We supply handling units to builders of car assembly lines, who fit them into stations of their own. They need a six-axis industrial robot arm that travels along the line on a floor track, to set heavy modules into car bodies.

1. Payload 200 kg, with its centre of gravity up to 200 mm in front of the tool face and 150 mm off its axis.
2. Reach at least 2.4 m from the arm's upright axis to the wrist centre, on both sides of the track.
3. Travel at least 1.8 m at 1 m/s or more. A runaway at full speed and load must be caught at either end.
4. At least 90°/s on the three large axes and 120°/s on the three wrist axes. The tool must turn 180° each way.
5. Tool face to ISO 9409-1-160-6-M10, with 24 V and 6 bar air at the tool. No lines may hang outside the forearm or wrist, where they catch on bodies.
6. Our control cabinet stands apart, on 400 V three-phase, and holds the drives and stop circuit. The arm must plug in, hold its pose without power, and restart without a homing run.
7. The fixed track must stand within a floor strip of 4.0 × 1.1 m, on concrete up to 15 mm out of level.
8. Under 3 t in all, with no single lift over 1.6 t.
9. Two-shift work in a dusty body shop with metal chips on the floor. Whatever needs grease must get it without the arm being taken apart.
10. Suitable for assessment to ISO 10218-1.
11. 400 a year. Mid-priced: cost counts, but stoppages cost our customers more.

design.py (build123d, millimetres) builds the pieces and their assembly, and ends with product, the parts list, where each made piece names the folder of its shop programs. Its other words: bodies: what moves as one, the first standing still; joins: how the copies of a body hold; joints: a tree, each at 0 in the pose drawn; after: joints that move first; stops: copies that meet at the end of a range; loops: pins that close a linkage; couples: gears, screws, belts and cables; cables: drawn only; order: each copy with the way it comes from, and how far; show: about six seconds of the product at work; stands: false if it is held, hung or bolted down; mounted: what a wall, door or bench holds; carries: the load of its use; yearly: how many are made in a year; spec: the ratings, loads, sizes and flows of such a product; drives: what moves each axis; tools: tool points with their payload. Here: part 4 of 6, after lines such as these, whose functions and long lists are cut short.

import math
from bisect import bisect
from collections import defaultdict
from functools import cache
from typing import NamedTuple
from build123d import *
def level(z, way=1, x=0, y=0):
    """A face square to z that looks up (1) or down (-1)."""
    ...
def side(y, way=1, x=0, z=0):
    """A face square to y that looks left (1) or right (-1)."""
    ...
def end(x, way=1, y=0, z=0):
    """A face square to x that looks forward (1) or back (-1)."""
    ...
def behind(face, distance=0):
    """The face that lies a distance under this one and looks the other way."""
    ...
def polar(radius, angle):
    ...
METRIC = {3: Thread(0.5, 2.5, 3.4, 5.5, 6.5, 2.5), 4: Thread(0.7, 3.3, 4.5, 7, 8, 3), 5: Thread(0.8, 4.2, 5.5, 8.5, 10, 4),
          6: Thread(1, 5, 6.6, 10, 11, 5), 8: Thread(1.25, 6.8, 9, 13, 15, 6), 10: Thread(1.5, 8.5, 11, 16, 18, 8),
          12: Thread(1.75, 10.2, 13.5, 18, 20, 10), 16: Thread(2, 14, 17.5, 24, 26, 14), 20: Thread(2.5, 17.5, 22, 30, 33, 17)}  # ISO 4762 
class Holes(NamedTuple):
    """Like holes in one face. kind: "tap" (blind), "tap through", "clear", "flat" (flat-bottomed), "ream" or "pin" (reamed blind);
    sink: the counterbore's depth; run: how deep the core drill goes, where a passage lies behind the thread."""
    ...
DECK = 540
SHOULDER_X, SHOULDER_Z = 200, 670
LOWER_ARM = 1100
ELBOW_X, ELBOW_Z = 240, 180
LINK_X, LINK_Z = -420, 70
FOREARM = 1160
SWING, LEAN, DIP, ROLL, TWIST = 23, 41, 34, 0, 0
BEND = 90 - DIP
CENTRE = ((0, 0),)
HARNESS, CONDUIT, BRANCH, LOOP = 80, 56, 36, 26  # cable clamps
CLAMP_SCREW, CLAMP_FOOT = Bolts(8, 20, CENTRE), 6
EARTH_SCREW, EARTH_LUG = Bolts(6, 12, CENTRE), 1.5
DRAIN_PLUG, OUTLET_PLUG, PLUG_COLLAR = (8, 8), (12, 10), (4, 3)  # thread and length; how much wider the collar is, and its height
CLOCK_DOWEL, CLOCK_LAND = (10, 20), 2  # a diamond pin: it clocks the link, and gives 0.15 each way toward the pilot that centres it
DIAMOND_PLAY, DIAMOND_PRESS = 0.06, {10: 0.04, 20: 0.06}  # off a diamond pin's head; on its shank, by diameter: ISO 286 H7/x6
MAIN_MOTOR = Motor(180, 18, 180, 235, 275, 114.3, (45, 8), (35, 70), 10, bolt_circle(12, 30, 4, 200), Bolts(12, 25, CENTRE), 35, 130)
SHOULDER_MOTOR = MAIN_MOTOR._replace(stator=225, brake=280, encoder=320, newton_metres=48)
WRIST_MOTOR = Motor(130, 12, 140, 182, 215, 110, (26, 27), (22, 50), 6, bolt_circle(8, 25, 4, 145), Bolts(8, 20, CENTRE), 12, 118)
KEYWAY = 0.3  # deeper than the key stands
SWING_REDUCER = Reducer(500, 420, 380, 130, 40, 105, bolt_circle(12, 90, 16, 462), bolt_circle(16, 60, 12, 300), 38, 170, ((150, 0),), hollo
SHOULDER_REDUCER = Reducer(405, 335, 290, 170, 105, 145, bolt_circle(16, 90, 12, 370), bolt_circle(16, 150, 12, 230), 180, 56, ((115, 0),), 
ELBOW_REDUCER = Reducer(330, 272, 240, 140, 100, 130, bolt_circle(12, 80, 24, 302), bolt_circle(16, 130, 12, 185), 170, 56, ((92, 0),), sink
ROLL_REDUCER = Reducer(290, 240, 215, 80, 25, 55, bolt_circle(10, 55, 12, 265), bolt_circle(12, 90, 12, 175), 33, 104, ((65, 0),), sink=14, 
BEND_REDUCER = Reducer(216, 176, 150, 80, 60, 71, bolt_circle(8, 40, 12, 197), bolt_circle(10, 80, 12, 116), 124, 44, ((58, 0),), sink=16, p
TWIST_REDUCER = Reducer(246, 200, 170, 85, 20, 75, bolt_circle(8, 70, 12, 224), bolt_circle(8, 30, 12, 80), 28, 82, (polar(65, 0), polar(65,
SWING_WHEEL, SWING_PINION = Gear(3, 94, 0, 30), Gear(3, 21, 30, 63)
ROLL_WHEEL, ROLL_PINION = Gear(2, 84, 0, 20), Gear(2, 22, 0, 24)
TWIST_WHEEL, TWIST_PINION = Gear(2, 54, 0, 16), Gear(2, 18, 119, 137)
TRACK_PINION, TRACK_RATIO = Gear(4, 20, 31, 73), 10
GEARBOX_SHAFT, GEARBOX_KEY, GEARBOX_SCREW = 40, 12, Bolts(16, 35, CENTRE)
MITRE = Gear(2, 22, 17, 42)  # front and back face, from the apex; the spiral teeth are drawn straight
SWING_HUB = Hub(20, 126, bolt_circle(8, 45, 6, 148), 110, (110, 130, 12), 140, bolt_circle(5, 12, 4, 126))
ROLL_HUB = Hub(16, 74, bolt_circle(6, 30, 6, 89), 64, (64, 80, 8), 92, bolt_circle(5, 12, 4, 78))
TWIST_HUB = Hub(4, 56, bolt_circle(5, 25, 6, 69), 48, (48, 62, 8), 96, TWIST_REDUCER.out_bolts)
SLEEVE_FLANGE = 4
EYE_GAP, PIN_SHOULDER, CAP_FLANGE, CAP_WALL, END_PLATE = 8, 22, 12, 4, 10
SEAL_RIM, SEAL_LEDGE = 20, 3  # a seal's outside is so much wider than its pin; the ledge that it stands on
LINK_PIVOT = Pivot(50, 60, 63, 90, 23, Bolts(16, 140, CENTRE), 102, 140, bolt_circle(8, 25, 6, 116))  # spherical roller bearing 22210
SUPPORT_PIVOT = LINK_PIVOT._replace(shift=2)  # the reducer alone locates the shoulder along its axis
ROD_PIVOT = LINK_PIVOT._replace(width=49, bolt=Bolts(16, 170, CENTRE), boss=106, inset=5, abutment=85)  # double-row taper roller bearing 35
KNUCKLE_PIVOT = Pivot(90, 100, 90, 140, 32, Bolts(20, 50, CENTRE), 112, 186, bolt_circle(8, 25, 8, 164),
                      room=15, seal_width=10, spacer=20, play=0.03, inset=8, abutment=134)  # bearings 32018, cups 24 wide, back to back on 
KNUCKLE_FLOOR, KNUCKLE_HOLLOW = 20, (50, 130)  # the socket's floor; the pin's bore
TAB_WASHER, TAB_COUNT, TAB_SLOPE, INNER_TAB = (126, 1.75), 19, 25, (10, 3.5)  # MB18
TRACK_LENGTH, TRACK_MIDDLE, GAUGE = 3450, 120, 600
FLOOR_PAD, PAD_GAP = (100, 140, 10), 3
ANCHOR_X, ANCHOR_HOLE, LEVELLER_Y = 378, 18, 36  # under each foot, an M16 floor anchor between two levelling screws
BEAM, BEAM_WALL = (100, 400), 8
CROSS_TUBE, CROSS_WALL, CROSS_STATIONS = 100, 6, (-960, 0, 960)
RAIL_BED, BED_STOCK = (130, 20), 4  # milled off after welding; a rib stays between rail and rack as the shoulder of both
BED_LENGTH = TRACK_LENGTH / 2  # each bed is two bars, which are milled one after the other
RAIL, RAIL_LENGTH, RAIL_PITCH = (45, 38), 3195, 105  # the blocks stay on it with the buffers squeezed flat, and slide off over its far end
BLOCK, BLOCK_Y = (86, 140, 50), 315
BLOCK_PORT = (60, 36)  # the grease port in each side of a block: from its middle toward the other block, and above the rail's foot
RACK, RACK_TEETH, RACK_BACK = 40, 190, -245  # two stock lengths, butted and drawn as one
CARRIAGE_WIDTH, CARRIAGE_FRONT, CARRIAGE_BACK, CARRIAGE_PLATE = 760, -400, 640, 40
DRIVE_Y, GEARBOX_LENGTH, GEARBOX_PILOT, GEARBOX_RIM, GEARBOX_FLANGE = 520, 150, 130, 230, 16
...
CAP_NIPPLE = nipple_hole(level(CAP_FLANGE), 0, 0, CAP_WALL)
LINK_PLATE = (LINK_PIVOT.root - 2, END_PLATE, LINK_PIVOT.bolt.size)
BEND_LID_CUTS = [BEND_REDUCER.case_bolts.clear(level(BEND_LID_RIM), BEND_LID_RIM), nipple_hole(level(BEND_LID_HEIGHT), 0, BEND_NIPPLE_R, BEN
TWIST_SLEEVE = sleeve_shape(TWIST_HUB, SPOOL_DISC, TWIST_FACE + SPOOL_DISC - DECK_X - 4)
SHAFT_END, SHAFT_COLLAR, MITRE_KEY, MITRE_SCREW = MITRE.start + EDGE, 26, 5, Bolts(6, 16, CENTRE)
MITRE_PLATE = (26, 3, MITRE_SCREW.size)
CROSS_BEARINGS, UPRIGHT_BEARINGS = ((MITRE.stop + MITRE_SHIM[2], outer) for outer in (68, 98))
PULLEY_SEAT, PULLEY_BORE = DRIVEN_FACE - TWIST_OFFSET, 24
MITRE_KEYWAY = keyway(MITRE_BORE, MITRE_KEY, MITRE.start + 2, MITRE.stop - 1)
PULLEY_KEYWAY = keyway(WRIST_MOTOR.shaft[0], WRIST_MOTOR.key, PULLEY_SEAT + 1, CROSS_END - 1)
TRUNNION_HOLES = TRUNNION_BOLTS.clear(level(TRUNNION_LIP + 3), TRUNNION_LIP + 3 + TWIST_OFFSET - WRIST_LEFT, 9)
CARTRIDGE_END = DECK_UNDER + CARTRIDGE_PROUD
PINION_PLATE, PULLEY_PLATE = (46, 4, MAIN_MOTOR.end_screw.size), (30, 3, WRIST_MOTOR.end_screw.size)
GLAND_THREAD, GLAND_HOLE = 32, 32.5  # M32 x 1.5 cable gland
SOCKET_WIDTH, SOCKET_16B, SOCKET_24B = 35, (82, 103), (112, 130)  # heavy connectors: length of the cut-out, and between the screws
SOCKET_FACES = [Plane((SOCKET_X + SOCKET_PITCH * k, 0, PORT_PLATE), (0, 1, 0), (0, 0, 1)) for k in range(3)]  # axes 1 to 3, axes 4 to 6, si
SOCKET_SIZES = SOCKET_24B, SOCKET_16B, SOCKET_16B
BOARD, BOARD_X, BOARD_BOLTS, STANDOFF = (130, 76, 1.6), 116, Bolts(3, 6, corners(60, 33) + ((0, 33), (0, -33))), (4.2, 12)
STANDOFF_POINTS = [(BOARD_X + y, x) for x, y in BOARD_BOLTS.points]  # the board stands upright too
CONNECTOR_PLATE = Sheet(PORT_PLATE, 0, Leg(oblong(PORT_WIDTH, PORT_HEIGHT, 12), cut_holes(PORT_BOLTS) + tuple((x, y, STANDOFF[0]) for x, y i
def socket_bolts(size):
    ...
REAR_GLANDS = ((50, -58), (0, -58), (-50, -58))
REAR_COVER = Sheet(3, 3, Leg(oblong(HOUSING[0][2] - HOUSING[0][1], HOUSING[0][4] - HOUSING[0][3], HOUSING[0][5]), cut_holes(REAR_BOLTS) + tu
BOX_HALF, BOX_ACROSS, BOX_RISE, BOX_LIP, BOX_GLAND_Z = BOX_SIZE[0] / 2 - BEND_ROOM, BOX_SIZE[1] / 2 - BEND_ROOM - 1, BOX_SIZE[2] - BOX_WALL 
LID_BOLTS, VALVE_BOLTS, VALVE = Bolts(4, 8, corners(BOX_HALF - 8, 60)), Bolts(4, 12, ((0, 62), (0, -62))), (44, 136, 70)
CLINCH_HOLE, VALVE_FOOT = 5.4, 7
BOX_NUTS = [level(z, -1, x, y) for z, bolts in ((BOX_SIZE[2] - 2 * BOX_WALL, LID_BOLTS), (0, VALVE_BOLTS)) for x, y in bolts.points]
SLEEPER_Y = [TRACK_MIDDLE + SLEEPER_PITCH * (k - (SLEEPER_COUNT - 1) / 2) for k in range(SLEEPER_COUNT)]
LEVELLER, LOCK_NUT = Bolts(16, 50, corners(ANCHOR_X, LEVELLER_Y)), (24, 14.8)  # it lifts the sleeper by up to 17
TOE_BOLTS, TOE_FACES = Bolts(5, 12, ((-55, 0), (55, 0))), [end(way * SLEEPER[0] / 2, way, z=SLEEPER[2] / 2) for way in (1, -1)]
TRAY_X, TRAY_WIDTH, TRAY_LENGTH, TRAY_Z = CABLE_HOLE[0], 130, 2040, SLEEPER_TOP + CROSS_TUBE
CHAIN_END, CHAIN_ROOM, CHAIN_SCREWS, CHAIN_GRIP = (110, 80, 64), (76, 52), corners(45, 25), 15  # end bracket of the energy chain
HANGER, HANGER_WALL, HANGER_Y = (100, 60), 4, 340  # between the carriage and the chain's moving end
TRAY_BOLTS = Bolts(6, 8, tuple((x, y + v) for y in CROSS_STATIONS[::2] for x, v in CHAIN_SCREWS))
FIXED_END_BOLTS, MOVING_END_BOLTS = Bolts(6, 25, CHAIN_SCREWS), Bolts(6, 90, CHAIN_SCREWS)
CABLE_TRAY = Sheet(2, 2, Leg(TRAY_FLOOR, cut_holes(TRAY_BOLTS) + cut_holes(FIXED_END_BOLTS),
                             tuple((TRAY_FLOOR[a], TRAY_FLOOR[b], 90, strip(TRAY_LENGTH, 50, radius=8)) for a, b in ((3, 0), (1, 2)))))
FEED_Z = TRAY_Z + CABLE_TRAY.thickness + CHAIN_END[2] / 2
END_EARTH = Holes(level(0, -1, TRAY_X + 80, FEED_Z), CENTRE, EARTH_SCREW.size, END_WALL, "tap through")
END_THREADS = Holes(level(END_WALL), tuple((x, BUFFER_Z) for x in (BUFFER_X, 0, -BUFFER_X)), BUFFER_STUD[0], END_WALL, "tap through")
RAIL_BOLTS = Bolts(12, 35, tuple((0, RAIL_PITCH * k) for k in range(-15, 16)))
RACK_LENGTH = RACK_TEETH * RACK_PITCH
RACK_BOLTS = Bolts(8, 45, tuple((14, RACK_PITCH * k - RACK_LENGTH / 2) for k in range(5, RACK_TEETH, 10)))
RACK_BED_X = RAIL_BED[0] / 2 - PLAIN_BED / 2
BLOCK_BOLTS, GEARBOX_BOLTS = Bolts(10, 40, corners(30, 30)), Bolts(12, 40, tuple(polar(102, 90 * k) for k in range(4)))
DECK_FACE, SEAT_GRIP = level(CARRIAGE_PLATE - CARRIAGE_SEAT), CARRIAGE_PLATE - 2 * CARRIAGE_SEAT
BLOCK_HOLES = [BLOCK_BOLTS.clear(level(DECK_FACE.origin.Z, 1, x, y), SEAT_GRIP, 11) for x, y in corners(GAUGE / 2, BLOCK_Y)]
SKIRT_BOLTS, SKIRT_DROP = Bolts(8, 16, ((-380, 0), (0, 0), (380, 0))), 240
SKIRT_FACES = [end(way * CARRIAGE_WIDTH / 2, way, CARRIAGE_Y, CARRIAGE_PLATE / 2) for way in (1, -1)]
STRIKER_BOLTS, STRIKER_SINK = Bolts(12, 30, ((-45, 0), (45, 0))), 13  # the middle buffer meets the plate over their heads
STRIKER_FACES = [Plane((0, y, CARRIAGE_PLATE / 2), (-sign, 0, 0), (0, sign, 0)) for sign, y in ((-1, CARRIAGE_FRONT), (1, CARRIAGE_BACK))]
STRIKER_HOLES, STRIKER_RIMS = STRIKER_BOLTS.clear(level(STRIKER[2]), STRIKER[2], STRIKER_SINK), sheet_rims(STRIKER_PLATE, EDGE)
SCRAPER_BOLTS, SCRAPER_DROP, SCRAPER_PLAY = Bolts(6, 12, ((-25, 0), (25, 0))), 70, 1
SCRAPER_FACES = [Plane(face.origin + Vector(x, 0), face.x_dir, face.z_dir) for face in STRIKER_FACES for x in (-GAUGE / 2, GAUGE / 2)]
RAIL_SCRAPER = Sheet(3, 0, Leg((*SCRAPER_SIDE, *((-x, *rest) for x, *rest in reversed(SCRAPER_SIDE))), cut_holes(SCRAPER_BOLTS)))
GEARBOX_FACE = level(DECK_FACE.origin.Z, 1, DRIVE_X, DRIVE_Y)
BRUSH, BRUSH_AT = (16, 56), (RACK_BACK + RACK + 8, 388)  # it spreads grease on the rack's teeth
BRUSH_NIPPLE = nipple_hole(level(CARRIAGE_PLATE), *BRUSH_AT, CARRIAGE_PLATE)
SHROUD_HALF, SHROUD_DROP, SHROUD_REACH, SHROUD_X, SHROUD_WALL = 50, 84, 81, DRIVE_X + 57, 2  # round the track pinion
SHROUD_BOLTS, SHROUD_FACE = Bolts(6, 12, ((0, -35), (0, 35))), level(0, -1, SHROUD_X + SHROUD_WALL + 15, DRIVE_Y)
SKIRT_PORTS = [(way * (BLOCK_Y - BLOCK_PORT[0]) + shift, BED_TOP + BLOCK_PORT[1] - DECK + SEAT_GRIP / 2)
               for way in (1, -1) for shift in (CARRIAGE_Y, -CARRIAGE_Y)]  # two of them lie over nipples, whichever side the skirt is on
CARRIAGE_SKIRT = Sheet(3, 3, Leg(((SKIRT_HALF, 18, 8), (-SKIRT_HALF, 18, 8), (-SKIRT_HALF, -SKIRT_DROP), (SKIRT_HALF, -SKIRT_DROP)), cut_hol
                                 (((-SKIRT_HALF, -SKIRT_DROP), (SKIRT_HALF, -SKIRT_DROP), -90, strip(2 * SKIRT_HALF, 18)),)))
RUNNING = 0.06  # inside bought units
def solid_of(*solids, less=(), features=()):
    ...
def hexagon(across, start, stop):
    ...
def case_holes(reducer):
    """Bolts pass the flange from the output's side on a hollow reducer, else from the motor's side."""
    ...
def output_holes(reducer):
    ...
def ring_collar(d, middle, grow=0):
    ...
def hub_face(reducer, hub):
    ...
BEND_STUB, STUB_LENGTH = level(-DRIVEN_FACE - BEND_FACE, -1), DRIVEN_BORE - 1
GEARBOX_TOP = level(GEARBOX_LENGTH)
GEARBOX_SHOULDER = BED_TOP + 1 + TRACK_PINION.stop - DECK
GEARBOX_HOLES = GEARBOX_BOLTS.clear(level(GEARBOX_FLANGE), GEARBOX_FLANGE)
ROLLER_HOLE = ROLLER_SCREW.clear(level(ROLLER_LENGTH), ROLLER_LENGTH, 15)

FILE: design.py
@cache
def make_roller_bush():
    spanner_hole = barrel(level(ROLLER_LENGTH, 1, -2 * ROLLER_THROW), 4, -8, 0)
    return solid_of(barrel(Plane.XY, ROLLER_BUSH, 0, ROLLER_LENGTH), ring_collar(ROLLER_BUSH, 20), less=[spanner_hole], features=[ROLLER_HOLE])


@cache
def make_tension_roller():
    return solid_of(barrel(Plane.XY, ROLLER, 6, ROLLER_LENGTH - 1), less=[barrel(Plane.XY, ROLLER_BUSH + RUNNING, 0, ROLLER_LENGTH), ring_collar(ROLLER_BUSH, 20, 2 * RUNNING)])


@cache
def make_mitre_gear():
    """Apex at the origin, a tooth on +x; the teeth are those of the back cone's spur gear, drawn toward the apex."""
    r, m, root2, toe, hub = MITRE.pitch_r, MITRE.module, math.sqrt(2), 0.71, 16
    tip, root = (r + m / root2, r - m / root2), (r - 1.6 * m / root2, r + 1.6 * m / root2)
    blank = spun(((0, MITRE.start), (toe * root[0], MITRE.start), (toe * tip[0], toe * tip[1]), tip, root,
                  (hub, root[1] + 2), (hub, MITRE.stop - 3), (SHAFT_COLLAR / 2, MITRE.stop), (0, MITRE.stop)))
    gap = Solid.make_loft([Plane((0, 0, 2 * r * f), (1, 0, -1), (1, 0, 1)) * gap_face(m * f, MITRE.teeth * root2, 0.1 * m * f).outer_wire() for f in (0.6, 1.1)], ruled=True)
    return solid_of(blank, less=[*(Rot(0, 0, 360 / MITRE.teeth * (k + 0.5)) * gap for k in range(MITRE.teeth)), barrel(Plane.XY, MITRE_BORE, 0, MITRE.stop), key_block(MITRE_BORE, MITRE_KEY, 0, MITRE.stop, KEYWAY)])


@cache
def make_key(width, straight):
    return solid_of(slab(Plane.XY, wrap(((straight, 0, width / 2), (-straight, 0, width / 2))), 0, width))


# ---------------------------------------------------------------- bought: track parts

RAIL_HOLES, RACK_HOLES = RAIL_BOLTS.clear(level(RAIL[1]), RAIL[1], 17), RACK_BOLTS.clear(level(RACK), RACK, 9)
BLOCK_TOP = DECK - SEAT_GRIP - BED_TOP
BLOCK_THREADS = BLOCK_BOLTS.tapped(level(BLOCK_TOP), SEAT_GRIP - 11)
BLOCK_PORTS = [Holes(end(way * BLOCK[0] / 2, way, *BLOCK_PORT), CENTRE, 6, 8, "tap") for way in (1, -1)]  # the outer one gets the nipple, the inner one a screw
CHAIN_END_HOLES = FIXED_END_BOLTS.clear(level(CHAIN_END[2]), CHAIN_END[2], CHAIN_END[2] - CHAIN_GRIP)
BUFFER_HOLES = BUFFER_BOLTS.clear(level(BUFFER[2]), BUFFER[2], BUFFER[2] - BUFFER_PLATE)


def rail_section(length, grow=0):
    w, h = RAIL[0] / 2 + grow, RAIL[1] + grow
    half = ((w, 0), (w, 10), (w - 6, 16), (w - 6, 22), (w, 28), (w, h - 3), (w - 3, h))
    return slab(Plane.XZ, polygon((*half, *((-x, z) for x, z in reversed(half)))), -length / 2, length / 2)


@cache
def make_rail():
    return solid_of(rail_section(RAIL_LENGTH), features=[RAIL_HOLES])


@cache
def make_guide_block():
    return solid_of(slab(Plane.XY, polygon(oblong(*BLOCK[:2], 4)), BLOCK_TOP - BLOCK[2], BLOCK_TOP), less=[rail_section(BLOCK[1], RUNNING / 2)], features=[BLOCK_THREADS, *BLOCK_PORTS])


@cache
def make_rack():
    m, flank = TRACK_PINION.module, math.tan(math.radians(20))
    tip, root = RACK_PITCH / 4 + m * flank, RACK_PITCH / 4 - 1.25 * m * flank
    gaps = [RACK_PITCH * k - RACK_LENGTH / 2 for k in range(RACK_TEETH + 1)]
    teeth = [point for a, b in zip(gaps, gaps[1:]) for point in ((RACK - 2.25 * m, a + root), (RACK, a + tip), (RACK, b - tip), (RACK - 2.25 * m, b - root))]
    ends = [((0, y), (RACK - 2.25 * m, y)) for y in (gaps[0], gaps[-1])]
    return solid_of(slab(Plane.XY, polygon((*ends[0], *teeth, *reversed(ends[1]))), 0, RACK), features=[RACK_HOLES])


@cache
def make_buffer(d, height):
    return solid_of(spun(((0, -BUFFER_STUD[1]), (BUFFER_STUD[0] / 2, -BUFFER_STUD[1]), (BUFFER_STUD[0] / 2, 0), (d / 2, 0), (d / 2 - 2, height, 6), (0, height))))


@cache
def make_block_buffer():
    return solid_of(slab(Plane.XY, polygon(oblong(*BUFFER[:2], 6)), 0, BUFFER[2]), features=[BUFFER_HOLES])


@cache
def make_chain_end():
    return solid_of(slab(Plane.XY, polygon(oblong(*CHAIN_END[:2], 4)), 0, CHAIN_END[2]),
                    less=[slab(side(0, 1, 0, CHAIN_END[2] / 2), polygon(oblong(*CHAIN_ROOM, 4)), -CHAIN_END[1], CHAIN_END[1])], features=[CHAIN_END_HOLES])


@cache
def make_rack_brush():
    r, length = BRUSH[0] / 2, BRUSH[1]
    return solid_of(spun(((1, -8), (3, -8), (3, 0), (r - 2, 0), (r - 2, 14), (r, 16), (r, length), (0, length), (0, 20), (1, 20))))


# ---------------------------------------------------------------- bought: fittings and screws

SOCKET_FLANGE, SOCKET_HEIGHT = 5.5, 100
VALVE_HOLES = VALVE_BOLTS.clear(level(VALVE_FOOT), VALVE_FOOT)
MAIN_LEAD, WRIST_LEAD, SIGNAL_LEAD, TOOL_LEAD, TOOL_HOSE, EARTH_LEAD = 14, 10, 7, 12, LOOP - 2, 5
GLAND_LENGTH, GLAND_NUT, NIPPLE_LENGTH = 12, 6, 5.5
GLANDS = {"Motor lead gland": (WRIST_LEAD, 3), "Encoder lead gland": (SIGNAL_LEAD, 3), "Tool lead gland": (TOOL_LEAD, 1), "Cable gland": (TOOL_HOSE, 1)}  # split, so that plugs pass their holes


def socket_holes(size):
    return socket_bolts(size).clear(level(SOCKET_FLANGE), SOCKET_FLANGE)


@cache
def make_heavy_connector(size):
    cutout, pitch = size
    return solid_of(slab(Plane.XY, polygon(oblong(pitch + 10, 44, 4)), 0, SOCKET_FLANGE), slab(Plane.XY, polygon(oblong(cutout - 2, SOCKET_WIDTH - 1, 4)), -18, 0),
                    slab(Plane.XY, polygon(oblong(pitch - 10, 43, 7)), SOCKET_FLANGE, SOCKET_HEIGHT - 20), slab(Plane.XY, polygon(oblong(pitch - 39, 53, 3)), 22, 34),
                    barrel(Plane.XY, 36, 70, SOCKET_HEIGHT), features=[socket_holes(size)])


@cache
def make_valve_block():
    return solid_of(slab(Plane.XY, polygon(oblong(*VALVE[:2], 4)), 0, VALVE_FOOT), *(slab(level(0, 1, 0, y), polygon(oblong(VALVE[0], 24, 2)), VALVE_FOOT, VALVE[2]) for y in (-39, -13, 13, 39)), features=[VALVE_HOLES])


@cache
def make_conduit_clamp(d):
    x, _, z = clamp_eye(d)
    ring = side(0, 1, x, z)
    return solid_of(slab(Plane.XY, polygon(oblong(x + 26, 26, 5, x / 2)), 0, CLAMP_FOOT), barrel(ring, d + 12, -12, 12), slab(level(0, 1, x), polygon(oblong(16, 24, 0)), CLAMP_FOOT - 1, z + d / 2 + 12),
                    less=[barrel(ring, d + 1, -13, 13)], features=[CLAMP_SCREW.clear(level(CLAMP_FOOT), CLAMP_FOOT)])


def gland_way(d, count, k):
    """Where a lead passes the gland's insert."""
    return polar((d / 2 + 1.5) * (count > 1), 360 / count * k)


@cache
def make_cable_gland(d, count):
    return solid_of(barrel(Plane.XY, GLAND_THREAD, -GLAND_LENGTH, 0), hexagon(36, 0, 6), spun(((0, 6), (17, 6), (17, 28, 4), (0, 28))), hexagon(36, 12, 22),
                    less=[barrel(level(0, 1, *gland_way(d, count, k)), d, -GLAND_LENGTH, 28) for k in range(count)])


@cache
def make_gland_nut():
    return solid_of(hexagon(38, 0, GLAND_NUT), less=[barrel(Plane.XY, GLAND_THREAD, 0, GLAND_NUT)])


LOOP_BUSH, TOOL_BUSH = (CABLE_HOLE[2], 60), (TWIST_SLEEVE.inside[0][0], TOOL_HOSE)  # hole and cable
LUG_MOUTH = (24, 0, 3.5)


@cache
def make_cable_bush(hole, cable_d):
    r, grip = cable_d / 2, hole / 2 + hole / 80
    return solid_of(spun(((r, -18), (grip - 2, -18), (grip, -15), (grip, 0), (grip + 5, 0), (grip + 5, 5, 2), (r, 5))))


@cache
def make_earth_lug():
    x, _, z = LUG_MOUTH
    return solid_of(slab(Plane.XY, wrap(((0, 0, 6), (x - 8, 0, 3))), 0, EARTH_LUG), barrel(end(x, 1, z=z), 6.5, -12, 0), features=[EARTH_SCREW.clear(level(EARTH_LUG), EARTH_LUG)])


@cache
def make_grease_nipple():
    return solid_of(hexagon(8, 0, 4), spun(((0, -NIPPLE_LENGTH), (3, -NIPPLE_LENGTH), (3, 2), (2.2, 7), (3.25, 9), (2.2, 12), (0, 12))))


@cache
def make_screw_plug(size, length):
    wider, height = PLUG_COLLAR
    return solid_of(barrel(Plane.XY, size + wider, 0, height), barrel(Plane.XY, size, -length, 0), less=[hexagon(size / 2, -1, height)])


@cache
def make_core_plug(d):
    r = d / 2
    return solid_of(spun(((0, 2), (r - 7, 2), (r - 7, -9), (r - 4.5, -9), (r - 3.8, -7), (r - 3.8, 0), (r, 0), (r, 5, 2), (0, 5))))


@cache
def make_standoff():
    return solid_of(barrel(Plane.XY, STANDOFF[0], 0, STANDOFF[1]), less=[barrel(Plane.XY, BOARD_BOLTS.size, 0, STANDOFF[1])])


@cache
def make_dowel(d, length):
    r, tip = d / 2, d / 10
    return solid_of(spun(((0, 0), (r - tip, 0), (r, tip), (r, length - tip), (r - tip, length), (0, length))))


@cache
def make_diamond_pin(d, length, land):
    """The lower half is pressed in. The head is relieved toward +x and -x, and bears on two lands."""
    r = (d - DIAMOND_PLAY) / 2
    shoulder = math.sqrt(r ** 2 - (land / 2) ** 2)
    half = ((land / 2, -d), (land / 2, -shoulder), (0.4 * d, 0), (land / 2, shoulder), (land / 2, d))
    with BuildPart() as part:
        add(make_dowel(d + DIAMOND_PRESS[d], length))
        with BuildSketch(level(length / 2)) as head:
            Circle(r)
            Polygon(*half, *((-x, -y) for x, y in half), align=None, mode=Mode.INTERSECT)
        extrude(level(length / 2) * Face(Wire.make_circle(d)) - head.sketch, length / 2, dir=(0, 0, 1), mode=Mode.SUBTRACT)
    return part.part


@cache
def make_screw(size, length):
    r, head = size / 2, METRIC[size].head / 2
    return solid_of(spun(((0, -length), (r - 0.6, -length), (r, 0.6 - length), (r, 0), (head, 0), (head, 0.9 * size), (head - 0.1 * size, size), (0, size))), less=[hexagon(METRIC[size].key, 0.45 * size, size)])


@cache
def make_set_screw(size, length):
    return solid_of(barrel(Plane.XY, size, -length, 0), less=[hexagon(size / 2, -0.4 * length, 0)])


@cache
def make_lock_nut():
    return solid_of(hexagon(LOCK_NUT[0], 0, LOCK_NUT[1]), less=[barrel(Plane.XY, LEVELLER.size, 0, LOCK_NUT[1])])


@cache
def make_clinch_nut():
    return solid_of(barrel(Plane.XY, 7.9, 0, 2), barrel(Plane.XY, CLINCH_HOLE, -0.9, 0), less=[barrel(Plane.XY, LID_BOLTS.size, -0.9, 2)])


# ---------------------------------------------------------------- where the links stand

WORLD = Location()
CARRIAGE = Pos(0, 0, DECK - DECK_FACE.origin.Z)
BASE = Pos(0, 0, DECK) * Rot(0, 0, 180)
TURRET = BASE * Rot(0, 0, SWING)
LOWER = TURRET * Pos(SHOULDER_X, 0, SHOULDER_Z) * Rot(0, LEAN, 0)
ROD = TURRET * Pos(SHOULDER_X + LINK_X, 0, SHOULDER_Z + LINK_Z) * Rot(0, LEAN, 0)
BRACKET = LOWER * Pos(0, 0, LOWER_ARM) * Rot(0, -LEAN, 0)
UPPER = BRACKET * Pos(ELBOW_X, 0, ELBOW_Z) * Rot(0, DIP, 0)
FORE = UPPER * Pos(FOREARM, 0, 0) * Rot(ROLL, 0, 0)
WRIST = FORE * Rot(0, BEND, 0)
TOOL = WRIST * Rot(TWIST, 0, 0)
X, Y, Z = (1, 0, 0), (0, 1, 0), (0, 0, 1)

PLACES, BODIES, JOINS = defaultdict(list), defaultdict(list, frame=[]), []


def on(link, face, lift=0):
    return link * face.offset(lift).location


def point(place, x=0, y=0, z=0):
    return [round(v, 3) for v in (place * Pos(x, y, z)).position]


def way(place, direction=Z, sign=1):
    return [round(sign * v, 6) for v in (place * Pos(*direction)).position - place.position]


def aimed(place, target, extra=0):
    """The place turned about its z until its x points at the target's axis."""
    x, y, _ = (place.inverse() * target).position
    return place * Rot(0, 0, math.degrees(math.atan2(y, x)) + extra)


def fit(piece, body, place):
    """Books a copy of the piece, and gives its name."""
    PLACES[piece].append(place)
    BODIES[body].append(f"{piece}-{len(PLACES[piece])}")
    return BODIES[body][-1]


def put(copies, direction, travel=400):
    return {"put": copies if isinstance(copies, list) else [copies], "from": list(direction), "travel": travel}


def put_along(copies, *moves):
    return {"put": copies if isinstance(copies, list) else [copies], "path": [list(move) for move in moves]}


def group(name, steps, direction, travel=600):
    return [{"group": name, "steps": steps}, put("@" + name, direction, travel)]


def screws(bolts, face, body, sink=0):
    """The step that drives a pattern of screws into a placed face."""
    copies = [fit(f"Screw M{bolts.size}x{bolts.length}", body, face * Pos(x, y, -sink)) for x, y in bolts.points]
    return put(copies, way(face), bolts.length + sink + 5)


def through(bolts, holes, link, body):
    return screws(bolts, on(link, holes.face), body, holes.sink)


def end_plate(piece, plate, bolts, face, body):
    return [put(fit(piece, body, face), way(face), 30), screws(bolts, face * Pos(0, 0, plate[1]), body)]


def bearing(name, place, inner_body, outer_body):
    return [fit(f"{name} inner ring", inner_body, place), fit(f"{name} outer ring", outer_body, place)]


def port(piece, holes, link, body):
    place = on(link, holes.face) * Pos(*holes.points[0])
    return put(fit(piece, body, place), way(place), 20)


def grease_ports(inlet, outlet, link, body):
    return [port("Grease nipple", inlet, link, body), port("Drain plug", outlet, link, body)]


def pressed(piece, places, body, holder, travel=30):
    """The step that presses like pieces into their holes."""
    copies = [fit(piece, body, place) for place in places]
    JOINS.extend([copy, holder, "press"] for copy in copies)
    return put(copies, way(places[0]), travel)


def dowels(face, points, body, holder):
    """Presses the diamond pins that clock a joint half into the holder, with their relief toward its axis; the face is that of the piece that they meet."""
    return pressed("Clocking dowel", [aimed(on(face, level(CLOCK_DOWEL[1] / 2, -1, x, y)), face) for x, y in points], body, holder, 15)


def earth(place, body):
    return [put(fit("Earth lug", body, place), way(place), 20), screws(EARTH_SCREW, place * Pos(0, 0, EARTH_LUG), body)]


def motor_o_ring(name, seat, body):
    return put(fit(f"{name} motor O-ring", body, seat), way(seat), 20)


def motor_parts(name, place, body, rotor_body, rotor_place):
    return [*(fit(f"{name} {part}", body, place) for part in ("stator", "brake", "encoder")), fit(f"{name} rotor", rotor_body, rotor_place)]


def motor_screws(motor, place, body):
    return screws(motor.bolts, on(place, level(-motor.flange, -1)), body)


def reducer_parts(name, case_place, case_body, out_place, out_body, input_place, input_body):
    return [fit(f"{name} reducer case", case_body, case_place), fit(f"{name} reducer output", out_body, out_place), fit(f"{name} reducer input", input_body, input_place)]


def cap_steps(name, pivot, eye_face, eye_body):
    cap = eye_face * Pos(0, 0, pivot.reach)
    return [put(fit(f"{name} cap", eye_body, cap), way(cap), 60), through(pivot.cap_bolts, cap_holes(pivot), cap, eye_body), port("Grease nipple", CAP_NIPPLE, cap, eye_body)]


def pivot_seal(name, pivot, eye_face, eye_body, eye):
    """It stands on its ledge with the lip outward: that keeps dirt out, and lets old grease leave once the new has passed the bearing."""
    return sleeve_seal(name, on(eye_face, level(EYE_GAP + SEAL_LEDGE + pivot.seal_width, -1)), eye_body, eye, -1)


def pivot_steps(name, pivot, pin_face, pin_body, eye_face, eye_body, eye):
    """Seal, pin, bearing, end plate, bolt and cap all go in from the cap's side."""
    out = way(pin_face)
    return [pivot_seal("Link", pivot, eye_face, eye_body, eye), put(fit(f"{name} pin", pin_body, pin_face), out, 200),
            put(bearing(f"{name} bearing", pin_face * Pos(0, 0, PIN_SHOULDER), pin_body, eye_body), out, 120),
            *end_plate("Link end plate", LINK_PLATE, pivot.bolt, pin_face * Pos(0, 0, pivot.top), pin_body), *cap_steps(name, pivot, eye_face, eye_body)]


def knuckle_steps():
    """The bracket, with its pin pressed in, enters the arm's eye from the right. A fitting cone leads the seal's lip over the pin's shoulder.
    The nut draws the cones onto their spacer and is locked by the tab washer; the cap clamps the cups and their spacer against the eye's shoulder."""
    pivot, face, eye_face = KNUCKLE_PIVOT, on(BRACKET, KNUCKLE_FACE), on(LOWER, HEAD_PIN_FACE)
    out, spacers = way(face), face * Pos(0, 0, PIN_SHOULDER + pivot.width)
    return [pivot_seal("Knuckle", pivot, eye_face, "lower arm", "Lower arm-1"),
            *group("bracket", [put(fit("Elbow bracket", "bracket", BRACKET), Z), pressed("Knuckle pin", [face], "bracket", "Elbow bracket-1", 200),
                               screws(pivot.bolt, on(face, level(-pivot.depth - KNUCKLE_FLOOR, -1)), "bracket")], way(face, Z, -1), 400),
            put(bearing("Knuckle bearing", face * Pos(0, 0, PIN_SHOULDER), "bracket", "lower arm"), out, 150),
            put([fit("Knuckle inner spacer", "bracket", spacers), fit("Knuckle outer spacer", "lower arm", spacers)], out, 120),
            put(bearing("Knuckle bearing", on(face, level(pivot.top, -1)), "bracket", "lower arm"), out, 120),
            put(fit("Tab washer", "bracket", face * Pos(0, 0, pivot.top)), out, 40), put(fit("Knuckle nut", "bracket", face * Pos(0, 0, pivot.top + TAB_WASHER[1])), out, 40),
            *cap_steps("Knuckle", pivot, eye_face, "lower arm")]


def o_ring(name, place, body):
    return {"put": [fit(f"{name} O-ring", body, place)], "in_place": "opened"}  # a closed ring, stretched over the case into its groove


def hollow_drive(name, reducer, hub, wheel, case_place, case_body, out_place, out_body, pinion_place):
    """A hollow reducer with the wheel on its input sleeve; a gap of the wheel looks at the pinion."""
    body, rear = f"{name.lower()} wheel", hub_face(reducer, hub).location
    hub_place = aimed(case_place * rear, pinion_place, 180 / wheel.teeth)
    return [put(reducer_parts(name, case_place, case_body, out_place, out_body, hub_place * rear.inverse(), body), way(case_place)),
            o_ring(name, case_place, case_body), put(fit(f"{name} wheel", body, hub_place), way(hub_place), 50), through(hub.bolts, wheel_holes(wheel, hub), hub_place, body)]


def sleeve_seal(name, place, body, housing, sign=1):
    seal = fit(f"{name} seal", body, place)
    JOINS.append([seal, housing, "press"])
    return put(seal, way(place, Z, sign), 120)


def sleeve(name, hub, place, body):
    return [put(fit(f"{name} sleeve", body, place), way(place, Z, -1), 450), through(hub.flange_bolts, sleeve_holes(hub), place, body)]


def axial_drive(name, reducer, flange, motor_name, motor, ring, body, out_place, out_body):
    """A reducer pushed in through its ring and bolted to the next link, then adapter and motor. Gives the steps and the motor's place."""
    rotor_body, out = f"{name.lower()} motor", way(ring)
    case_place, adapter_place = on(ring, level(-reducer.front, -1)), ring * Pos(0, 0, reducer.back - reducer.front)
    motor_place = on(adapter_place, level(adapter_top(reducer), -1)) * Rot(0, 0, 180)
    *_, bolt_holes, inlet = adapter_cuts(reducer, flange)
    return [put(reducer_parts(name, case_place, body, out_place, out_body, case_place * Rot(0, 0, 180), rotor_body), out),
            through(reducer.out_bolts, output_holes(reducer), out_place, out_body), o_ring(name, case_place, body),
            put(fit(f"{name} adapter", body, adapter_place), out), through(reducer.case_bolts, bolt_holes, adapter_place, body),
            motor_o_ring("Main", adapter_place * Pos(0, 0, adapter_top(reducer)), body),
            put(motor_parts(motor_name, motor_place, body, rotor_body, motor_place), out), motor_screws(motor, motor_place, body), port("Grease nipple", inlet, adapter_place, body)], motor_place


def clamp(piece, place, body):
    return [put(fit(piece, body, place), way(place), 100), screws(CLAMP_SCREW, place * Pos(0, 0, CLAMP_FOOT), body)]


def gland(piece, place, wall, body):
    nut = on(place, level(-wall, -1))
    return [put(fit(piece, body, place), way(place), 40), put(fit("Gland nut", body, nut), way(nut), 20)]


def driven_pulley(piece, place, body):
    return [put(fit(piece, body, place), way(place), 60), *end_plate("Mitre end plate", MITRE_PLATE, MITRE_SCREW, place * Pos(0, 0, DRIVEN_BORE), body)]


def motor_pulley(piece, place, body):
    return [put(fit(piece, body, place), way(place), 60), *end_plate("Pulley end plate", PULLEY_PLATE, WRIST_MOTOR.end_screw, place * Pos(0, 0, PULLEY_BORE), body)]


def key(piece, seat, place, body, sign=1):
    return put_along(fit(piece, body, on(place, seat.floor)), way(on(place, seat.floor), Z, seat.height + 0.2), way(place, Z, 40 * sign))


def mitre_shaft(name, place, bearings, body):
    """Two bearings with their spacer, the shaft, its shim and its mitre gear in a cartridge."""
    out, back = way(place), way(place, Z, -1)
    return [put(bearing("Small bearing", place * Pos(0, 0, bearings[0]), body, "wrist"), back, 40), put(fit(f"{name} spacer", body, place), out, 80),
            put(bearing("Small bearing", place * Pos(0, 0, bearings[1]), body, "wrist"), out, 40),
            put(fit(f"{name} shaft", body, place), out, 150), put(fit("Mitre shim", body, place * Pos(0, 0, MITRE.stop)), back, 40),
            key("Mitre key", MITRE_KEYWAY, place, body, -1), put(fit("Mitre gear", body, place), back, 40),
            *end_plate("Mitre end plate", MITRE_PLATE, MITRE_SCREW, on(place, level(MITRE.start, -1)), body)]


# ---------------------------------------------------------------- assembly, from the floor up
# Cap screws are of grade 12.9 and get thread locker; reducer output faces, cable sleeves, bearing caps and drain plugs get liquid gasket; neither is drawn

GEARBOX = on(CARRIAGE, GEARBOX_FACE)
TRACK_MOTOR = on(GEARBOX, behind(GEARBOX_TOP))
END_PLACES = [Plane((0, TRACK_MIDDLE + sign * (TRACK_LENGTH / 2 + END_WALL), 0), (sign, 0, 0), (0, -sign, 0)).location for sign in (-1, 1)]
TRACK_EARTH = on(END_PLACES[1], END_EARTH.face) * Rot(0, 0, 180)
TRAY = Pos(TRAY_X, TRACK_MIDDLE, TRAY_Z)
FIXED_END, MOVING_END = TRAY * Pos(0, 0, CABLE_TRAY.thickness), on(CARRIAGE, level(-HANGER[1], -1, TRAY_X, HANGER_Y))


def frame_steps():
    """The welded frame, set on its floor pads, with a cover over each foot's screws."""
    sleeper_places = [Pos(0, y, SLEEPER_Z) for y in SLEEPER_Y]
    sleepers = [fit("Sleeper", "frame", place) for place in sleeper_places]
    beams = [fit("Track beam", "frame", Pos(x, TRACK_MIDDLE, BEAM_TOP - BEAM[1] / 2)) for x in (-GAUGE / 2, GAUGE / 2)]
    tubes = [fit("Cross tube", "frame", Pos(0, TRACK_MIDDLE + y, TRAY_Z - CROSS_TUBE / 2)) for y in CROSS_STATIONS]
    beds = [[fit(name, "frame", Pos(x, TRACK_MIDDLE + sign * BED_LENGTH / 2, BEAM_TOP + RAIL_BED[1] / 2)) for name, sign in zip(names, (-1, 1))]
            for names, x in ((("Rack bed", "Far rack bed"), RACK_BED_X - GAUGE / 2), (("Rail bed", "Far rail bed"), GAUGE / 2))]
    ends = [fit("Track end", "frame", place) for place in END_PLACES]
    for beam, bars in zip(beams, beds):  # MAG fillet welds
        JOINS.extend([beam, other, "weld"] for other in (*sleepers, *tubes, *bars, *ends))
    steps = [put([fit("Floor pad", "frame", Pos(x, y)) for y in SLEEPER_Y for x in (-ANCHOR_X, ANCHOR_X)], Z), *group("frame", [
        put(sleepers, Z), put(beams, Z), put(tubes, Z, 500), *(put(list(pair), Z) for pair in zip(*beds)), put(ends, Z, 600),
        *(put([fit(piece, "frame", Pos(x, y + v, z)) for y in SLEEPER_Y for x, v in LEVELLER.points], Z, 500)
          for piece, z in (("Lock nut", SLEEPER_TOP), ("Levelling screw", FLOOR_PAD[2] + LEVELLER.length)))], Z)]
    for turn, face in zip((0, 180), TOE_FACES):
        feet = [fit("Foot", "frame", Pos(0, y, FOOT_HEIGHT - FOOT_WALL) * Rot(0, 0, turn) * Pos(BEAM_OUTSIDE + FOOT_GAP, 0)) for y in SLEEPER_Y]
        steps += [put(feet, face.z_dir, 200), *(screws(TOE_BOLTS, on(place, face, FOOT_WALL), "frame") for place in sleeper_places)]
    return steps

def track_steps():
    steps = [*frame_steps(), put(fit("Cable tray", "frame", TRAY), Z, 500), screws(TRAY_BOLTS, FIXED_END, "frame"),
             put(fit("Chain end", "frame", FIXED_END), Z, 500), through(FIXED_END_BOLTS, CHAIN_END_HOLES, FIXED_END, "frame")]
    steps += [put([fit("Track buffer", "frame", place * Pos(x, y, END_WALL)) for x, y in END_THREADS.points], way(place), 40) for place in END_PLACES]
    steps += [pressed("Loop bush", [on(END_PLACES[1], level(0, -1, TRAY_X, FEED_Z))], "frame", "Track end-2"), *earth(TRACK_EARTH, "frame")]
    for x in (-GAUGE / 2, GAUGE / 2):
        rail = Pos(x, 0, BED_TOP)
        steps += [put(fit("Rail", "frame", rail), Z), through(RAIL_BOLTS, RAIL_HOLES, rail, "frame")]
        for y, turn in ((-BLOCK_Y, 0), (BLOCK_Y, 180)):
            block = rail * Pos(0, y) * Rot(0, 0, turn)
            steps += [put_along(fit("Guide block", "carriage", block), (0, RAIL_LENGTH / 2 + BLOCK[1] - y, 0), (0, 0, 200)), port("Grease nipple", BLOCK_PORTS[x * y > 0], block, "carriage"),
                      port("Port screw", BLOCK_PORTS[x * y < 0], block, "carriage")]
    rack = Pos(RACK_BACK, DRIVE_Y, BED_TOP)
    shroud = on(CARRIAGE, Plane((SHROUD_X, DRIVE_Y, 0), (0, -1, 0), (-1, 0, 0)))
    round_pin, diamond_pin = (Pos(x, y, DECK - DOWEL[1] / 2) for x, y in BASE_DOWELS)
    steps += [put(fit("Rack", "frame", rack), Z), through(RACK_BOLTS, RACK_HOLES, rack, "frame"),
              *group("carriage plate", [put(fit("Carriage plate", "carriage", CARRIAGE), Z), pressed("Dowel", [round_pin], "carriage", "Carriage plate-1", 50),
                                        pressed("Diamond pin", [aimed(diamond_pin, round_pin)], "carriage", "Carriage plate-1", 50),
                                        put(fit("Pinion shroud", "carriage", shroud), (0, 0, -1)), screws(SHROUD_BOLTS, on(CARRIAGE, SHROUD_FACE, SHROUD_WALL), "carriage"),
                                        put(fit("Chain hanger", "carriage", MOVING_END * Pos(0, 0, -HANGER[1] / 2) * Rot(180, 0, 0)), (0, 0, -1)), put(fit("Chain end", "carriage", MOVING_END), (0, 0, -1)),
                                        through(MOVING_END_BOLTS, CHAIN_END_HOLES, MOVING_END, "carriage"),
                                        put(fit("Rack brush", "carriage", on(CARRIAGE, level(0, -1, *BRUSH_AT))), (0, 0, -1), 20), port("Grease nipple", BRUSH_NIPPLE, CARRIAGE, "carriage")], Z)]
    steps += [through(BLOCK_BOLTS, holes, CARRIAGE, "carriage") for holes in BLOCK_HOLES]
    for number, face in enumerate(SKIRT_FACES, 1):
        skirt = CARRIAGE * Plane(face.origin, Vector(Z).cross(face.z_dir), face.z_dir).location
        steps += [put(fit("Carriage skirt", "carriage", skirt), way(skirt)), screws(SKIRT_BOLTS, skirt * Pos(0, 0, CARRIAGE_SKIRT.thickness), "carriage"),
                  pressed("Grease hole plug", [skirt * Pos(x, z, CARRIAGE_SKIRT.thickness) for x, z in SKIRT_PORTS], "carriage", f"Carriage skirt-{number}")]
    for striker in (on(CARRIAGE, face) for face in STRIKER_FACES):
        steps += [put(fit("Striker plate", "carriage", striker), way(striker), 100), through(STRIKER_BOLTS, STRIKER_HOLES, striker, "carriage")]
    for scraper in (on(CARRIAGE, face) for face in SCRAPER_FACES):
        steps += [put(fit("Rail scraper", "carriage", scraper), Z, 150), screws(SCRAPER_BOLTS, scraper * Pos(0, 0, RAIL_SCRAPER.thickness), "carriage")]
    steps.append(pressed("Loop bush", [CARRIAGE * Pos(*CABLE_HOLE[:2], CARRIAGE_PLATE)], "carriage", "Carriage plate-1"))
    shaft = GEARBOX * Rot(0, 0, 180)
    pinion = on(shaft, level(GEARBOX_SHOULDER, -1))
    steps += group("track drive", [
        put([fit("Track gearbox case", "carriage", GEARBOX), fit("Track gearbox output", "track pinion", shaft), fit("Track gearbox input", "track motor", GEARBOX)], Z),
        put(fit("Track pinion", "track pinion", pinion), way(pinion), 100),
        *end_plate("Link end plate", LINK_PLATE, GEARBOX_SCREW, pinion * Pos(0, 0, TRACK_PINION.stop), "track pinion")], Z)
    return steps + [through(GEARBOX_BOLTS, GEARBOX_HOLES, GEARBOX, "carriage"), put(motor_parts("Main motor", TRACK_MOTOR, "carriage", "track motor", TRACK_MOTOR), Z),
                    motor_screws(MAIN_MOTOR, TRACK_MOTOR, "carriage")]


SWING_MOTOR = on(TURRET, behind(SWING_MOTOR_FACE))
SWING_CASE, SWING_OUT = (on(link, level(SWING_FACE, -1)) for link in (TURRET, BASE))
PORT = on(BASE, PORT_FACE)
SOCKETS = [on(PORT, face) for face in SOCKET_FACES]
BASE_CLAMP = on(BASE, BASE_CLAMP_FACE) * Rot(0, 0, -90)
TURRET_CLAMP, LEAD_CLAMP = on(TURRET, TURRET_CLAMP_FACE), on(TURRET, LEAD_CLAMP_FACE)
BASE_EARTH = on(BASE, BASE_EARTH_FACE) * Rot(0, 0, 180)
BOARD_PLACE = on(PORT, level(CONNECTOR_PLATE.thickness - STANDOFF[1], -1, BOARD_X)) * Rot(0, 0, 90)


def column_steps():
    down = (0, 0, -1)
    steps = group("column", [
        put(fit("Turret", "turret", TURRET), Z), sleeve_seal("Swing", on(TURRET, level(TURRET_FLOOR - SWING_SEAL_LEDGE, -1)), "turret", "Turret-1"),
        *group("swing gear", hollow_drive("Swing", SWING_REDUCER, SWING_HUB, SWING_WHEEL, SWING_CASE, "turret", SWING_OUT, "carriage", SWING_MOTOR), down),
        through(SWING_REDUCER.case_bolts, case_holes(SWING_REDUCER), SWING_CASE, "turret"),
        *group("base", [put(fit("Base", "carriage", BASE), Z), dowels(SWING_OUT, SWING_REDUCER.dowels, "carriage", "Base-1"), port("Outlet plug", SWING_OUTLET[1], BASE, "carriage")], down),
        through(SWING_REDUCER.out_bolts, BASE_OUT_HOLES, BASE, "carriage"),
        *sleeve("Swing", SWING_HUB, BASE * Pos(0, 0, BASE_CEILING), "carriage"), *clamp("Harness clamp", BASE_CLAMP, "carriage"), *earth(BASE_EARTH, "carriage")], Z, 900)
    steps.append(through(BASE_BOLTS, BASE_ANCHORS, BASE, "carriage"))
    panel = [put(fit("Connector plate", "carriage", PORT), Z)]
    posts = [fit("Standoff", "carriage", on(PORT, level(CONNECTOR_PLATE.thickness, -1, x, y))) for x, y in STANDOFF_POINTS]
    JOINS.extend([post, "Connector plate-1", "press"] for post in posts)
    panel += [put(posts, way(PORT), 30), put(fit("Encoder board", "carriage", BOARD_PLACE), way(BOARD_PLACE), 40), screws(BOARD_BOLTS, BOARD_PLACE * Pos(0, 0, BOARD[2]), "carriage")]
    for name, place, size in zip(("Power connector", "Wrist connector", "Signal connector"), SOCKETS, SOCKET_SIZES):
        panel += [put(fit(name, "carriage", place), way(place), 60), through(socket_bolts(size), socket_holes(size), place, "carriage")]
    steps += [*group("connector panel", panel, way(PORT), 200), screws(PORT_BOLTS, PORT * Pos(0, 0, CONNECTOR_PLATE.thickness), "carriage")]
    steps += [port("Grease nipple", TURRET_NIPPLE, TURRET, "turret"), *clamp("Conduit clamp", TURRET_CLAMP, "turret"), *clamp("Branch clamp", LEAD_CLAMP, "turret"),
              motor_o_ring("Main", on(TURRET, SWING_MOTOR_FACE), "turret")]
    steps.append(pressed("Cheek plug", [on(TURRET, CHEEK_PLUG_FACE)], "turret", "Turret-1"))
    for place in (on(TURRET, face) for face in STOP_FACES):
        steps += [put(fit("Buffer", "turret", place), Z, 500), through(BUFFER_BOLTS, BUFFER_HOLES, place, "turret")]
    rotor = aimed(SWING_MOTOR, TURRET)
    pinion = rotor * Pos(0, 0, MAIN_MOTOR.collar[1])
    steps += group("swing motor", [
        put(motor_parts("Main motor", SWING_MOTOR, "turret", "swing motor", rotor), Z), put(fit("Swing pinion", "swing motor", pinion), down, 100),
        *end_plate("Pinion end plate", PINION_PLATE, MAIN_MOTOR.end_screw, pinion * Pos(0, 0, SWING_PINION.stop), "swing motor")], Z, 700)
    return steps + [motor_screws(MAIN_MOTOR, SWING_MOTOR, "turret")]


ROD_CLAMPS = [on(ROD, face) * Rot(0, 0, 180) for face in ROD_CLAMP_FACES]
BRACKET_CLAMP = on(BRACKET, BRACKET_CLAMP_FACE) * Rot(0, 0, 90)
MOTOR_PLACES = {}


def linkage_steps():
    hub = on(LOWER, behind(HUB_FACE))
    steps = [put(fit("Lower arm", "lower arm", LOWER), way(LOWER), 700), pressed("Core plug", [on(LOWER, PLUG_FACE)], "lower arm", "Lower arm-1"),
             dowels(hub, SHOULDER_REDUCER.dowels, "lower arm", "Lower arm-1"), port("Outlet plug", SHOULDER_OUTLET[1], LOWER, "lower arm")]
    (reducer, *drive), MOTOR_PLACES["shoulder"] = axial_drive("Shoulder", SHOULDER_REDUCER, SHOULDER_ADAPTER, "Shoulder motor", SHOULDER_MOTOR, on(TURRET, CHEEK_FACE), "turret", hub, "lower arm")
    steps += [reducer, *pivot_steps("Link", SUPPORT_PIVOT, on(LOWER, HUB_PIN_FACE), "lower arm", on(TURRET, SUPPORT_FACE), "turret", "Turret-1"), *drive]  # the support centres the arm before it is bolted
    steps.append(put(fit("Link rod", "link rod", ROD), way(ROD, Y, -1)))
    steps += pivot_steps("Rod", ROD_PIVOT, on(TURRET, LUG_FACE), "turret", on(ROD, ROD_FACES[0]), "link rod", "Link rod-1") + knuckle_steps()
    steps += pivot_steps("Link", LINK_PIVOT, on(BRACKET, TOP_LUG_FACE), "bracket", on(ROD, ROD_FACES[1]), "link rod", "Link rod-1")
    return steps + [step for place in ROD_CLAMPS for step in clamp("Conduit clamp", place, "link rod")] + clamp("Conduit clamp", BRACKET_CLAMP, "bracket")


ROLL_MOTOR = on(UPPER, behind(ROLL_MOTOR_FACE))
ROLL_CASE, ROLL_OUT = on(UPPER, end(ROLL_FACE)), on(FORE, end(TUBE_BACK))
REAR, BOX = UPPER * Plane(REAR_FACE.origin, (0, -1, 0), REAR_FACE.z_dir).location, on(UPPER, BOX_FACE)
REAR_GLAND_PLACES = [REAR * Pos(x, y, REAR_COVER.thickness) for x, y in REAR_GLANDS]
BOX_GLAND_PLACES = [on(BOX, end(sign * BOX_SIZE[0] / 2, sign, z=BOX_GLAND_Z)) for sign in (1, -1)]
LOOP_CLAMPS = [on(UPPER, face) * Rot(0, 0, -90) for face in LOOP_CLAMP_FACES]
BRANCH_CLAMP = on(UPPER, BRANCH_CLAMP_FACE) * Rot(0, 0, 10)


def elbow_steps():
    out = on(UPPER, behind(ELBOW_OUT_FACE))
    steps = group("elbow", [
        put(fit("Elbow housing", "housing", UPPER), Z), sleeve_seal("Roll", on(UPPER, end(BULKHEAD[1] - ROLL_HUB.seal[2])), "housing", "Elbow housing-1"),
        dowels(out, ELBOW_REDUCER.dowels, "housing", "Elbow housing-1"), *grease_ports(HOUSING_NIPPLE, HOUSING_DRAIN, UPPER, "housing"),
        port("Outlet plug", ELBOW_OUTLET[1], UPPER, "housing")], way(UPPER, Y))
    drive, MOTOR_PLACES["elbow"] = axial_drive("Elbow", ELBOW_REDUCER, ELBOW_ADAPTER, "Main motor", MAIN_MOTOR, on(BRACKET, ELBOW_RING_FACE), "bracket", out, "housing")
    return steps + drive


def roll_steps():
    """Fork, tube and reducer are bolted together on the bench, and go into the housing as one."""
    ahead, back = way(UPPER, X), way(UPPER, X, -1)
    rotor, seats = aimed(ROLL_MOTOR, UPPER), on(FORE, TUBE_HOLES.face)
    pinion = rotor * Pos(0, 0, WRIST_MOTOR.collar[1])
    reducer, *wheel = hollow_drive("Roll", ROLL_REDUCER, ROLL_HUB, ROLL_WHEEL, ROLL_CASE, "housing", ROLL_OUT, "forearm", ROLL_MOTOR)
    steps = group("forearm", [
        put(fit("Forearm tube", "forearm", FORE), Z), *sleeve("Roll", ROLL_HUB, on(FORE, end(TUBE_BACK + TUBE_DISC, -1)), "forearm"),
        dowels(on(FORE, FORK_FACE), [(x, -y) for x, y in TUBE_DOWEL], "forearm", "Forearm tube-1"), put(fit("Forearm fork", "forearm", FORE), way(FORE, X)),
        put([fit("Washer", "forearm", seats * Pos(x, y)) for x, y in TUBE_BOLTS.points], way(seats), 250), {**screws(TUBE_BOLTS, seats * Pos(0, 0, WASHER[2]), "forearm"), "travel": 250},
        dowels(ROLL_OUT, ROLL_REDUCER.dowels, "forearm", "Forearm tube-1"), {**reducer, "from": back},
        through(ROLL_REDUCER.out_bolts, output_holes(ROLL_REDUCER), ROLL_OUT, "forearm"), *wheel], ahead)
    case_screws = through(ROLL_REDUCER.case_bolts, case_holes(ROLL_REDUCER), ROLL_CASE, "housing")  # they go in beside the tube, where a driver has 240 of room
    steps += [put_along(copy, way(UPPER, X, case_screws["travel"]), way(ROLL_CASE, (x, y, 0))) for copy, (x, y) in zip(case_screws["put"], ROLL_REDUCER.case_bolts.points)]
    return steps + [
        motor_o_ring("Wrist", on(UPPER, ROLL_MOTOR_FACE), "housing"),
        *group("roll motor", [put(motor_parts("Wrist motor", ROLL_MOTOR, "housing", "roll motor", rotor), Z), put(fit("Roll pinion", "roll motor", pinion), ahead, 50),
                              *end_plate("Pulley end plate", PULLEY_PLATE, WRIST_MOTOR.end_screw, pinion * Pos(0, 0, ROLL_PINION.stop), "roll motor")], back),
        motor_screws(WRIST_MOTOR, ROLL_MOTOR, "housing")]


def housing_steps():
    glands = [step for piece, place in zip(("Motor lead gland", "Encoder lead gland", "Cable gland"), REAR_GLAND_PLACES) for step in gland(piece, place, REAR_COVER.thickness, "housing")]
    steps = group("rear cover", [put(fit("Rear cover", "housing", REAR), Z), *glands], way(UPPER, X, -1), 100)
    valve, lid = BOX * Pos(0, 0, BOX_WALL), BOX * Pos(0, 0, BOX_SIZE[2] - BOX_WALL)
    nuts = pressed("Clinch nut", [on(BOX, face) for face in BOX_NUTS], "housing", "Junction box-1")["put"]
    steps += [screws(REAR_BOLTS, REAR * Pos(0, 0, REAR_COVER.thickness), "housing"),
              *group("box", [put(fit("Junction box", "housing", BOX), Z), put_along(nuts, way(BOX, Z, -30), way(BOX, Y, 250))], way(BOX)), screws(BOX_BOLTS, BOX * Pos(0, 0, BOX_WALL), "housing"),
              *(step for piece, place in zip(("Tool lead gland", "Cable gland"), BOX_GLAND_PLACES) for step in gland(piece, place, BOX_WALL, "housing")),
              put(fit("Valve block", "housing", valve), way(BOX)), through(VALVE_BOLTS, VALVE_HOLES, valve, "housing"),
              put(fit("Box lid", "housing", lid), way(BOX)), screws(LID_BOLTS, lid * Pos(0, 0, BOX_WALL), "housing")]
    return steps + [step for place in LOOP_CLAMPS for step in clamp("Loop clamp", place, "housing")] + clamp("Branch clamp", BRANCH_CLAMP, "housing")


TWIST_CASE, TWIST_OUT = on(WRIST, end(TWIST_FACE)), on(TOOL, end(TWIST_FACE))
UPRIGHT_PLACE, CROSS_PLACE = on(WRIST, UPRIGHT), on(WRIST, CROSS)
TWIST_MOTOR, BEND_MOTOR = (on(FORE, behind(face)) for face in WRIST_MOTOR_FACES)
ROLLERS = [on(FORE, face) for face in ROLLER_FACES]
BEND_CASE, BEND_OUT = on(FORE, side(BEND_FACE)), on(WRIST, side(BEND_FACE))


def wrist_steps():
    ahead = way(WRIST, X)
    guard, cheek_cover, retainer = on(WRIST, GUARD_FACE), on(WRIST, CHEEK_COVER_FACE), UPRIGHT_PLACE * Pos(0, 0, CARTRIDGE_END)
    return [
        put(fit("Wrist body", "wrist", WRIST), Z), put(fit("Cheek cover", "wrist", cheek_cover), way(WRIST, X, -1)), screws(CHEEK_COVER_BOLTS, cheek_cover * Pos(0, 0, GUARD_WALL), "wrist"),
        put(fit("Cable guard", "wrist", guard), way(WRIST, X, -1)), screws(GUARD_BOLTS, guard * Pos(0, 0, GUARD_WALL), "wrist"),
        sleeve_seal("Twist", on(WRIST, end(DECK_UNDER - TWIST_HUB.seal[2])), "wrist", "Wrist body-1"),
        *group("pinion cartridge", [put(fit("Pinion cartridge", "wrist", UPRIGHT_PLACE), Z),
                                    *mitre_shaft("Pinion", UPRIGHT_PLACE, UPRIGHT_BEARINGS, "pinion shaft")], ahead, 200),
        put(fit("Cartridge retainer", "wrist", retainer), ahead, 60), screws(RETAINER_BOLTS, retainer * Pos(0, 0, RETAINER), "wrist"),
        *group("twist gear", hollow_drive("Twist", TWIST_REDUCER, TWIST_HUB, TWIST_WHEEL, TWIST_CASE, "wrist", TWIST_OUT, "flange", UPRIGHT_PLACE), ahead),
        through(TWIST_REDUCER.case_bolts, case_holes(TWIST_REDUCER), TWIST_CASE, "wrist"),
        *group("tool flange", [put(fit("Tool flange", "flange", TOOL), Z), dowels(TWIST_OUT, TWIST_REDUCER.dowels, "flange", "Tool flange-1")], ahead),
        *sleeve("Twist", TWIST_HUB, on(TOOL, end(TWIST_FACE + SPOOL_DISC, -1)), "flange"), dowels(BEND_OUT, BEND_REDUCER.dowels, "wrist", "Wrist body-1"),
        pressed("Tool cable bush", [on(TOOL, end(TWIST_FACE + SPOOL_DISC + SLEEVE_FLANGE))], "flange", "Twist sleeve-1"),
        *grease_ports(WRIST_NIPPLE, WRIST_DRAIN, WRIST, "wrist"), *grease_ports(MITRE_NIPPLE, MITRE_DRAIN, WRIST, "wrist"), port("Outlet plug", BEND_OUTLET[1], WRIST, "wrist")]

def forearm_steps():
    left, right = way(FORE, Y), way(FORE, Y, -1)
    cross_gear, lid = CROSS_PLACE * Rot(0, 0, 180 / MITRE.teeth), on(BEND_CASE, level(-BEND_REDUCER.back, -1))
    steps = [*group("wrist", wrist_steps(), way(FORE, X)), put(reducer_parts("Bend", BEND_CASE, "forearm", BEND_OUT, "wrist", BEND_CASE, "bend input"), right),
             through(BEND_REDUCER.out_bolts, output_holes(BEND_REDUCER), BEND_OUT, "wrist"), o_ring("Bend", BEND_CASE, "forearm"), put(fit("Bend lid", "forearm", lid), right, 100),
             through(BEND_REDUCER.case_bolts, BEND_LID_CUTS[0], lid, "forearm"), sleeve_seal("Bend", on(lid, level(BEND_LID_HEIGHT, -1)), "forearm", "Bend lid-1", -1),
             port("Grease nipple", BEND_LID_CUTS[1], lid, "forearm"),
             put(bearing("Bend bearing", on(FORE, side(BEND_BEARING_Y)), "wrist", "forearm"), left, 60),
             *group("trunnion", [put(fit("Wrist trunnion", "wrist", CROSS_PLACE), Z), *mitre_shaft("Cross", cross_gear, CROSS_BEARINGS, "cross shaft"),
                                 key("Pulley key", PULLEY_KEYWAY, cross_gear, "cross shaft")], left, 200),
             through(TRUNNION_BOLTS, TRUNNION_HOLES, CROSS_PLACE, "wrist"),
             *driven_pulley("Pulley", cross_gear * Pos(0, 0, PULLEY_SEAT), "cross shaft"), *driven_pulley("Bend pulley", on(BEND_CASE, BEND_STUB), "bend input")]
    for name, place, roller, (face, _, bolts, _), hand, pulley in zip(("Twist", "Bend"), (TWIST_MOTOR, BEND_MOTOR), ROLLERS, SIDES, ("Left", "Right"), ("Motor pulley", "Bend motor pulley")):
        body, seat = f"{name.lower()} motor", on(FORE, face, COVER_SEAT)
        belt = fit(f"{name} belt", "forearm", on(FORE, face, PULLEY_FACE + (PULLEY_HUB + PULLEY_LENGTH - BELT_WIDTH) / 2))
        steps += [put(motor_parts("Wrist motor", place, "forearm", body, place), way(place, Z, -1)), motor_screws(WRIST_MOTOR, place, "forearm"),
                  *motor_pulley(pulley, place * Pos(0, 0, WRIST_MOTOR.collar[1]), body), {"put": [belt], "in_place": "wound"},  # an endless belt, hung on the flanged pulley and slid onto the other
                  put([fit("Roller bush", "forearm", roller), fit("Tension roller", f"{name.lower()} roller", roller)], way(roller), 60), through(ROLLER_SCREW, ROLLER_HOLE, roller, "forearm"),
                  put(fit(f"{hand} cover", "forearm", seat), way(seat), 60), screws(bolts, seat * Pos(0, 0, COVER_HEIGHT), "forearm", COVER_SINK)]
    steps.append(pressed("Grease hole plug", [on(on(FORE, RIGHT_SIDE, COVER_SEAT), BEND_GREASE_HOLE.face)], "forearm", "Right cover-1"))
    steps += [put(fit("Band half", "forearm", FORE * Rot(turn, 0, 0)), way(FORE * Rot(turn, 0, 0)), 200) for turn in (0, 180)]
    return steps + [screws(BAND_SCREW, on(FORE, face, BAND_WALL), "forearm") for face in BAND_FACES]


ORDER = track_steps() + column_steps() + linkage_steps() + elbow_steps() + roll_steps() + housing_steps() + forearm_steps()
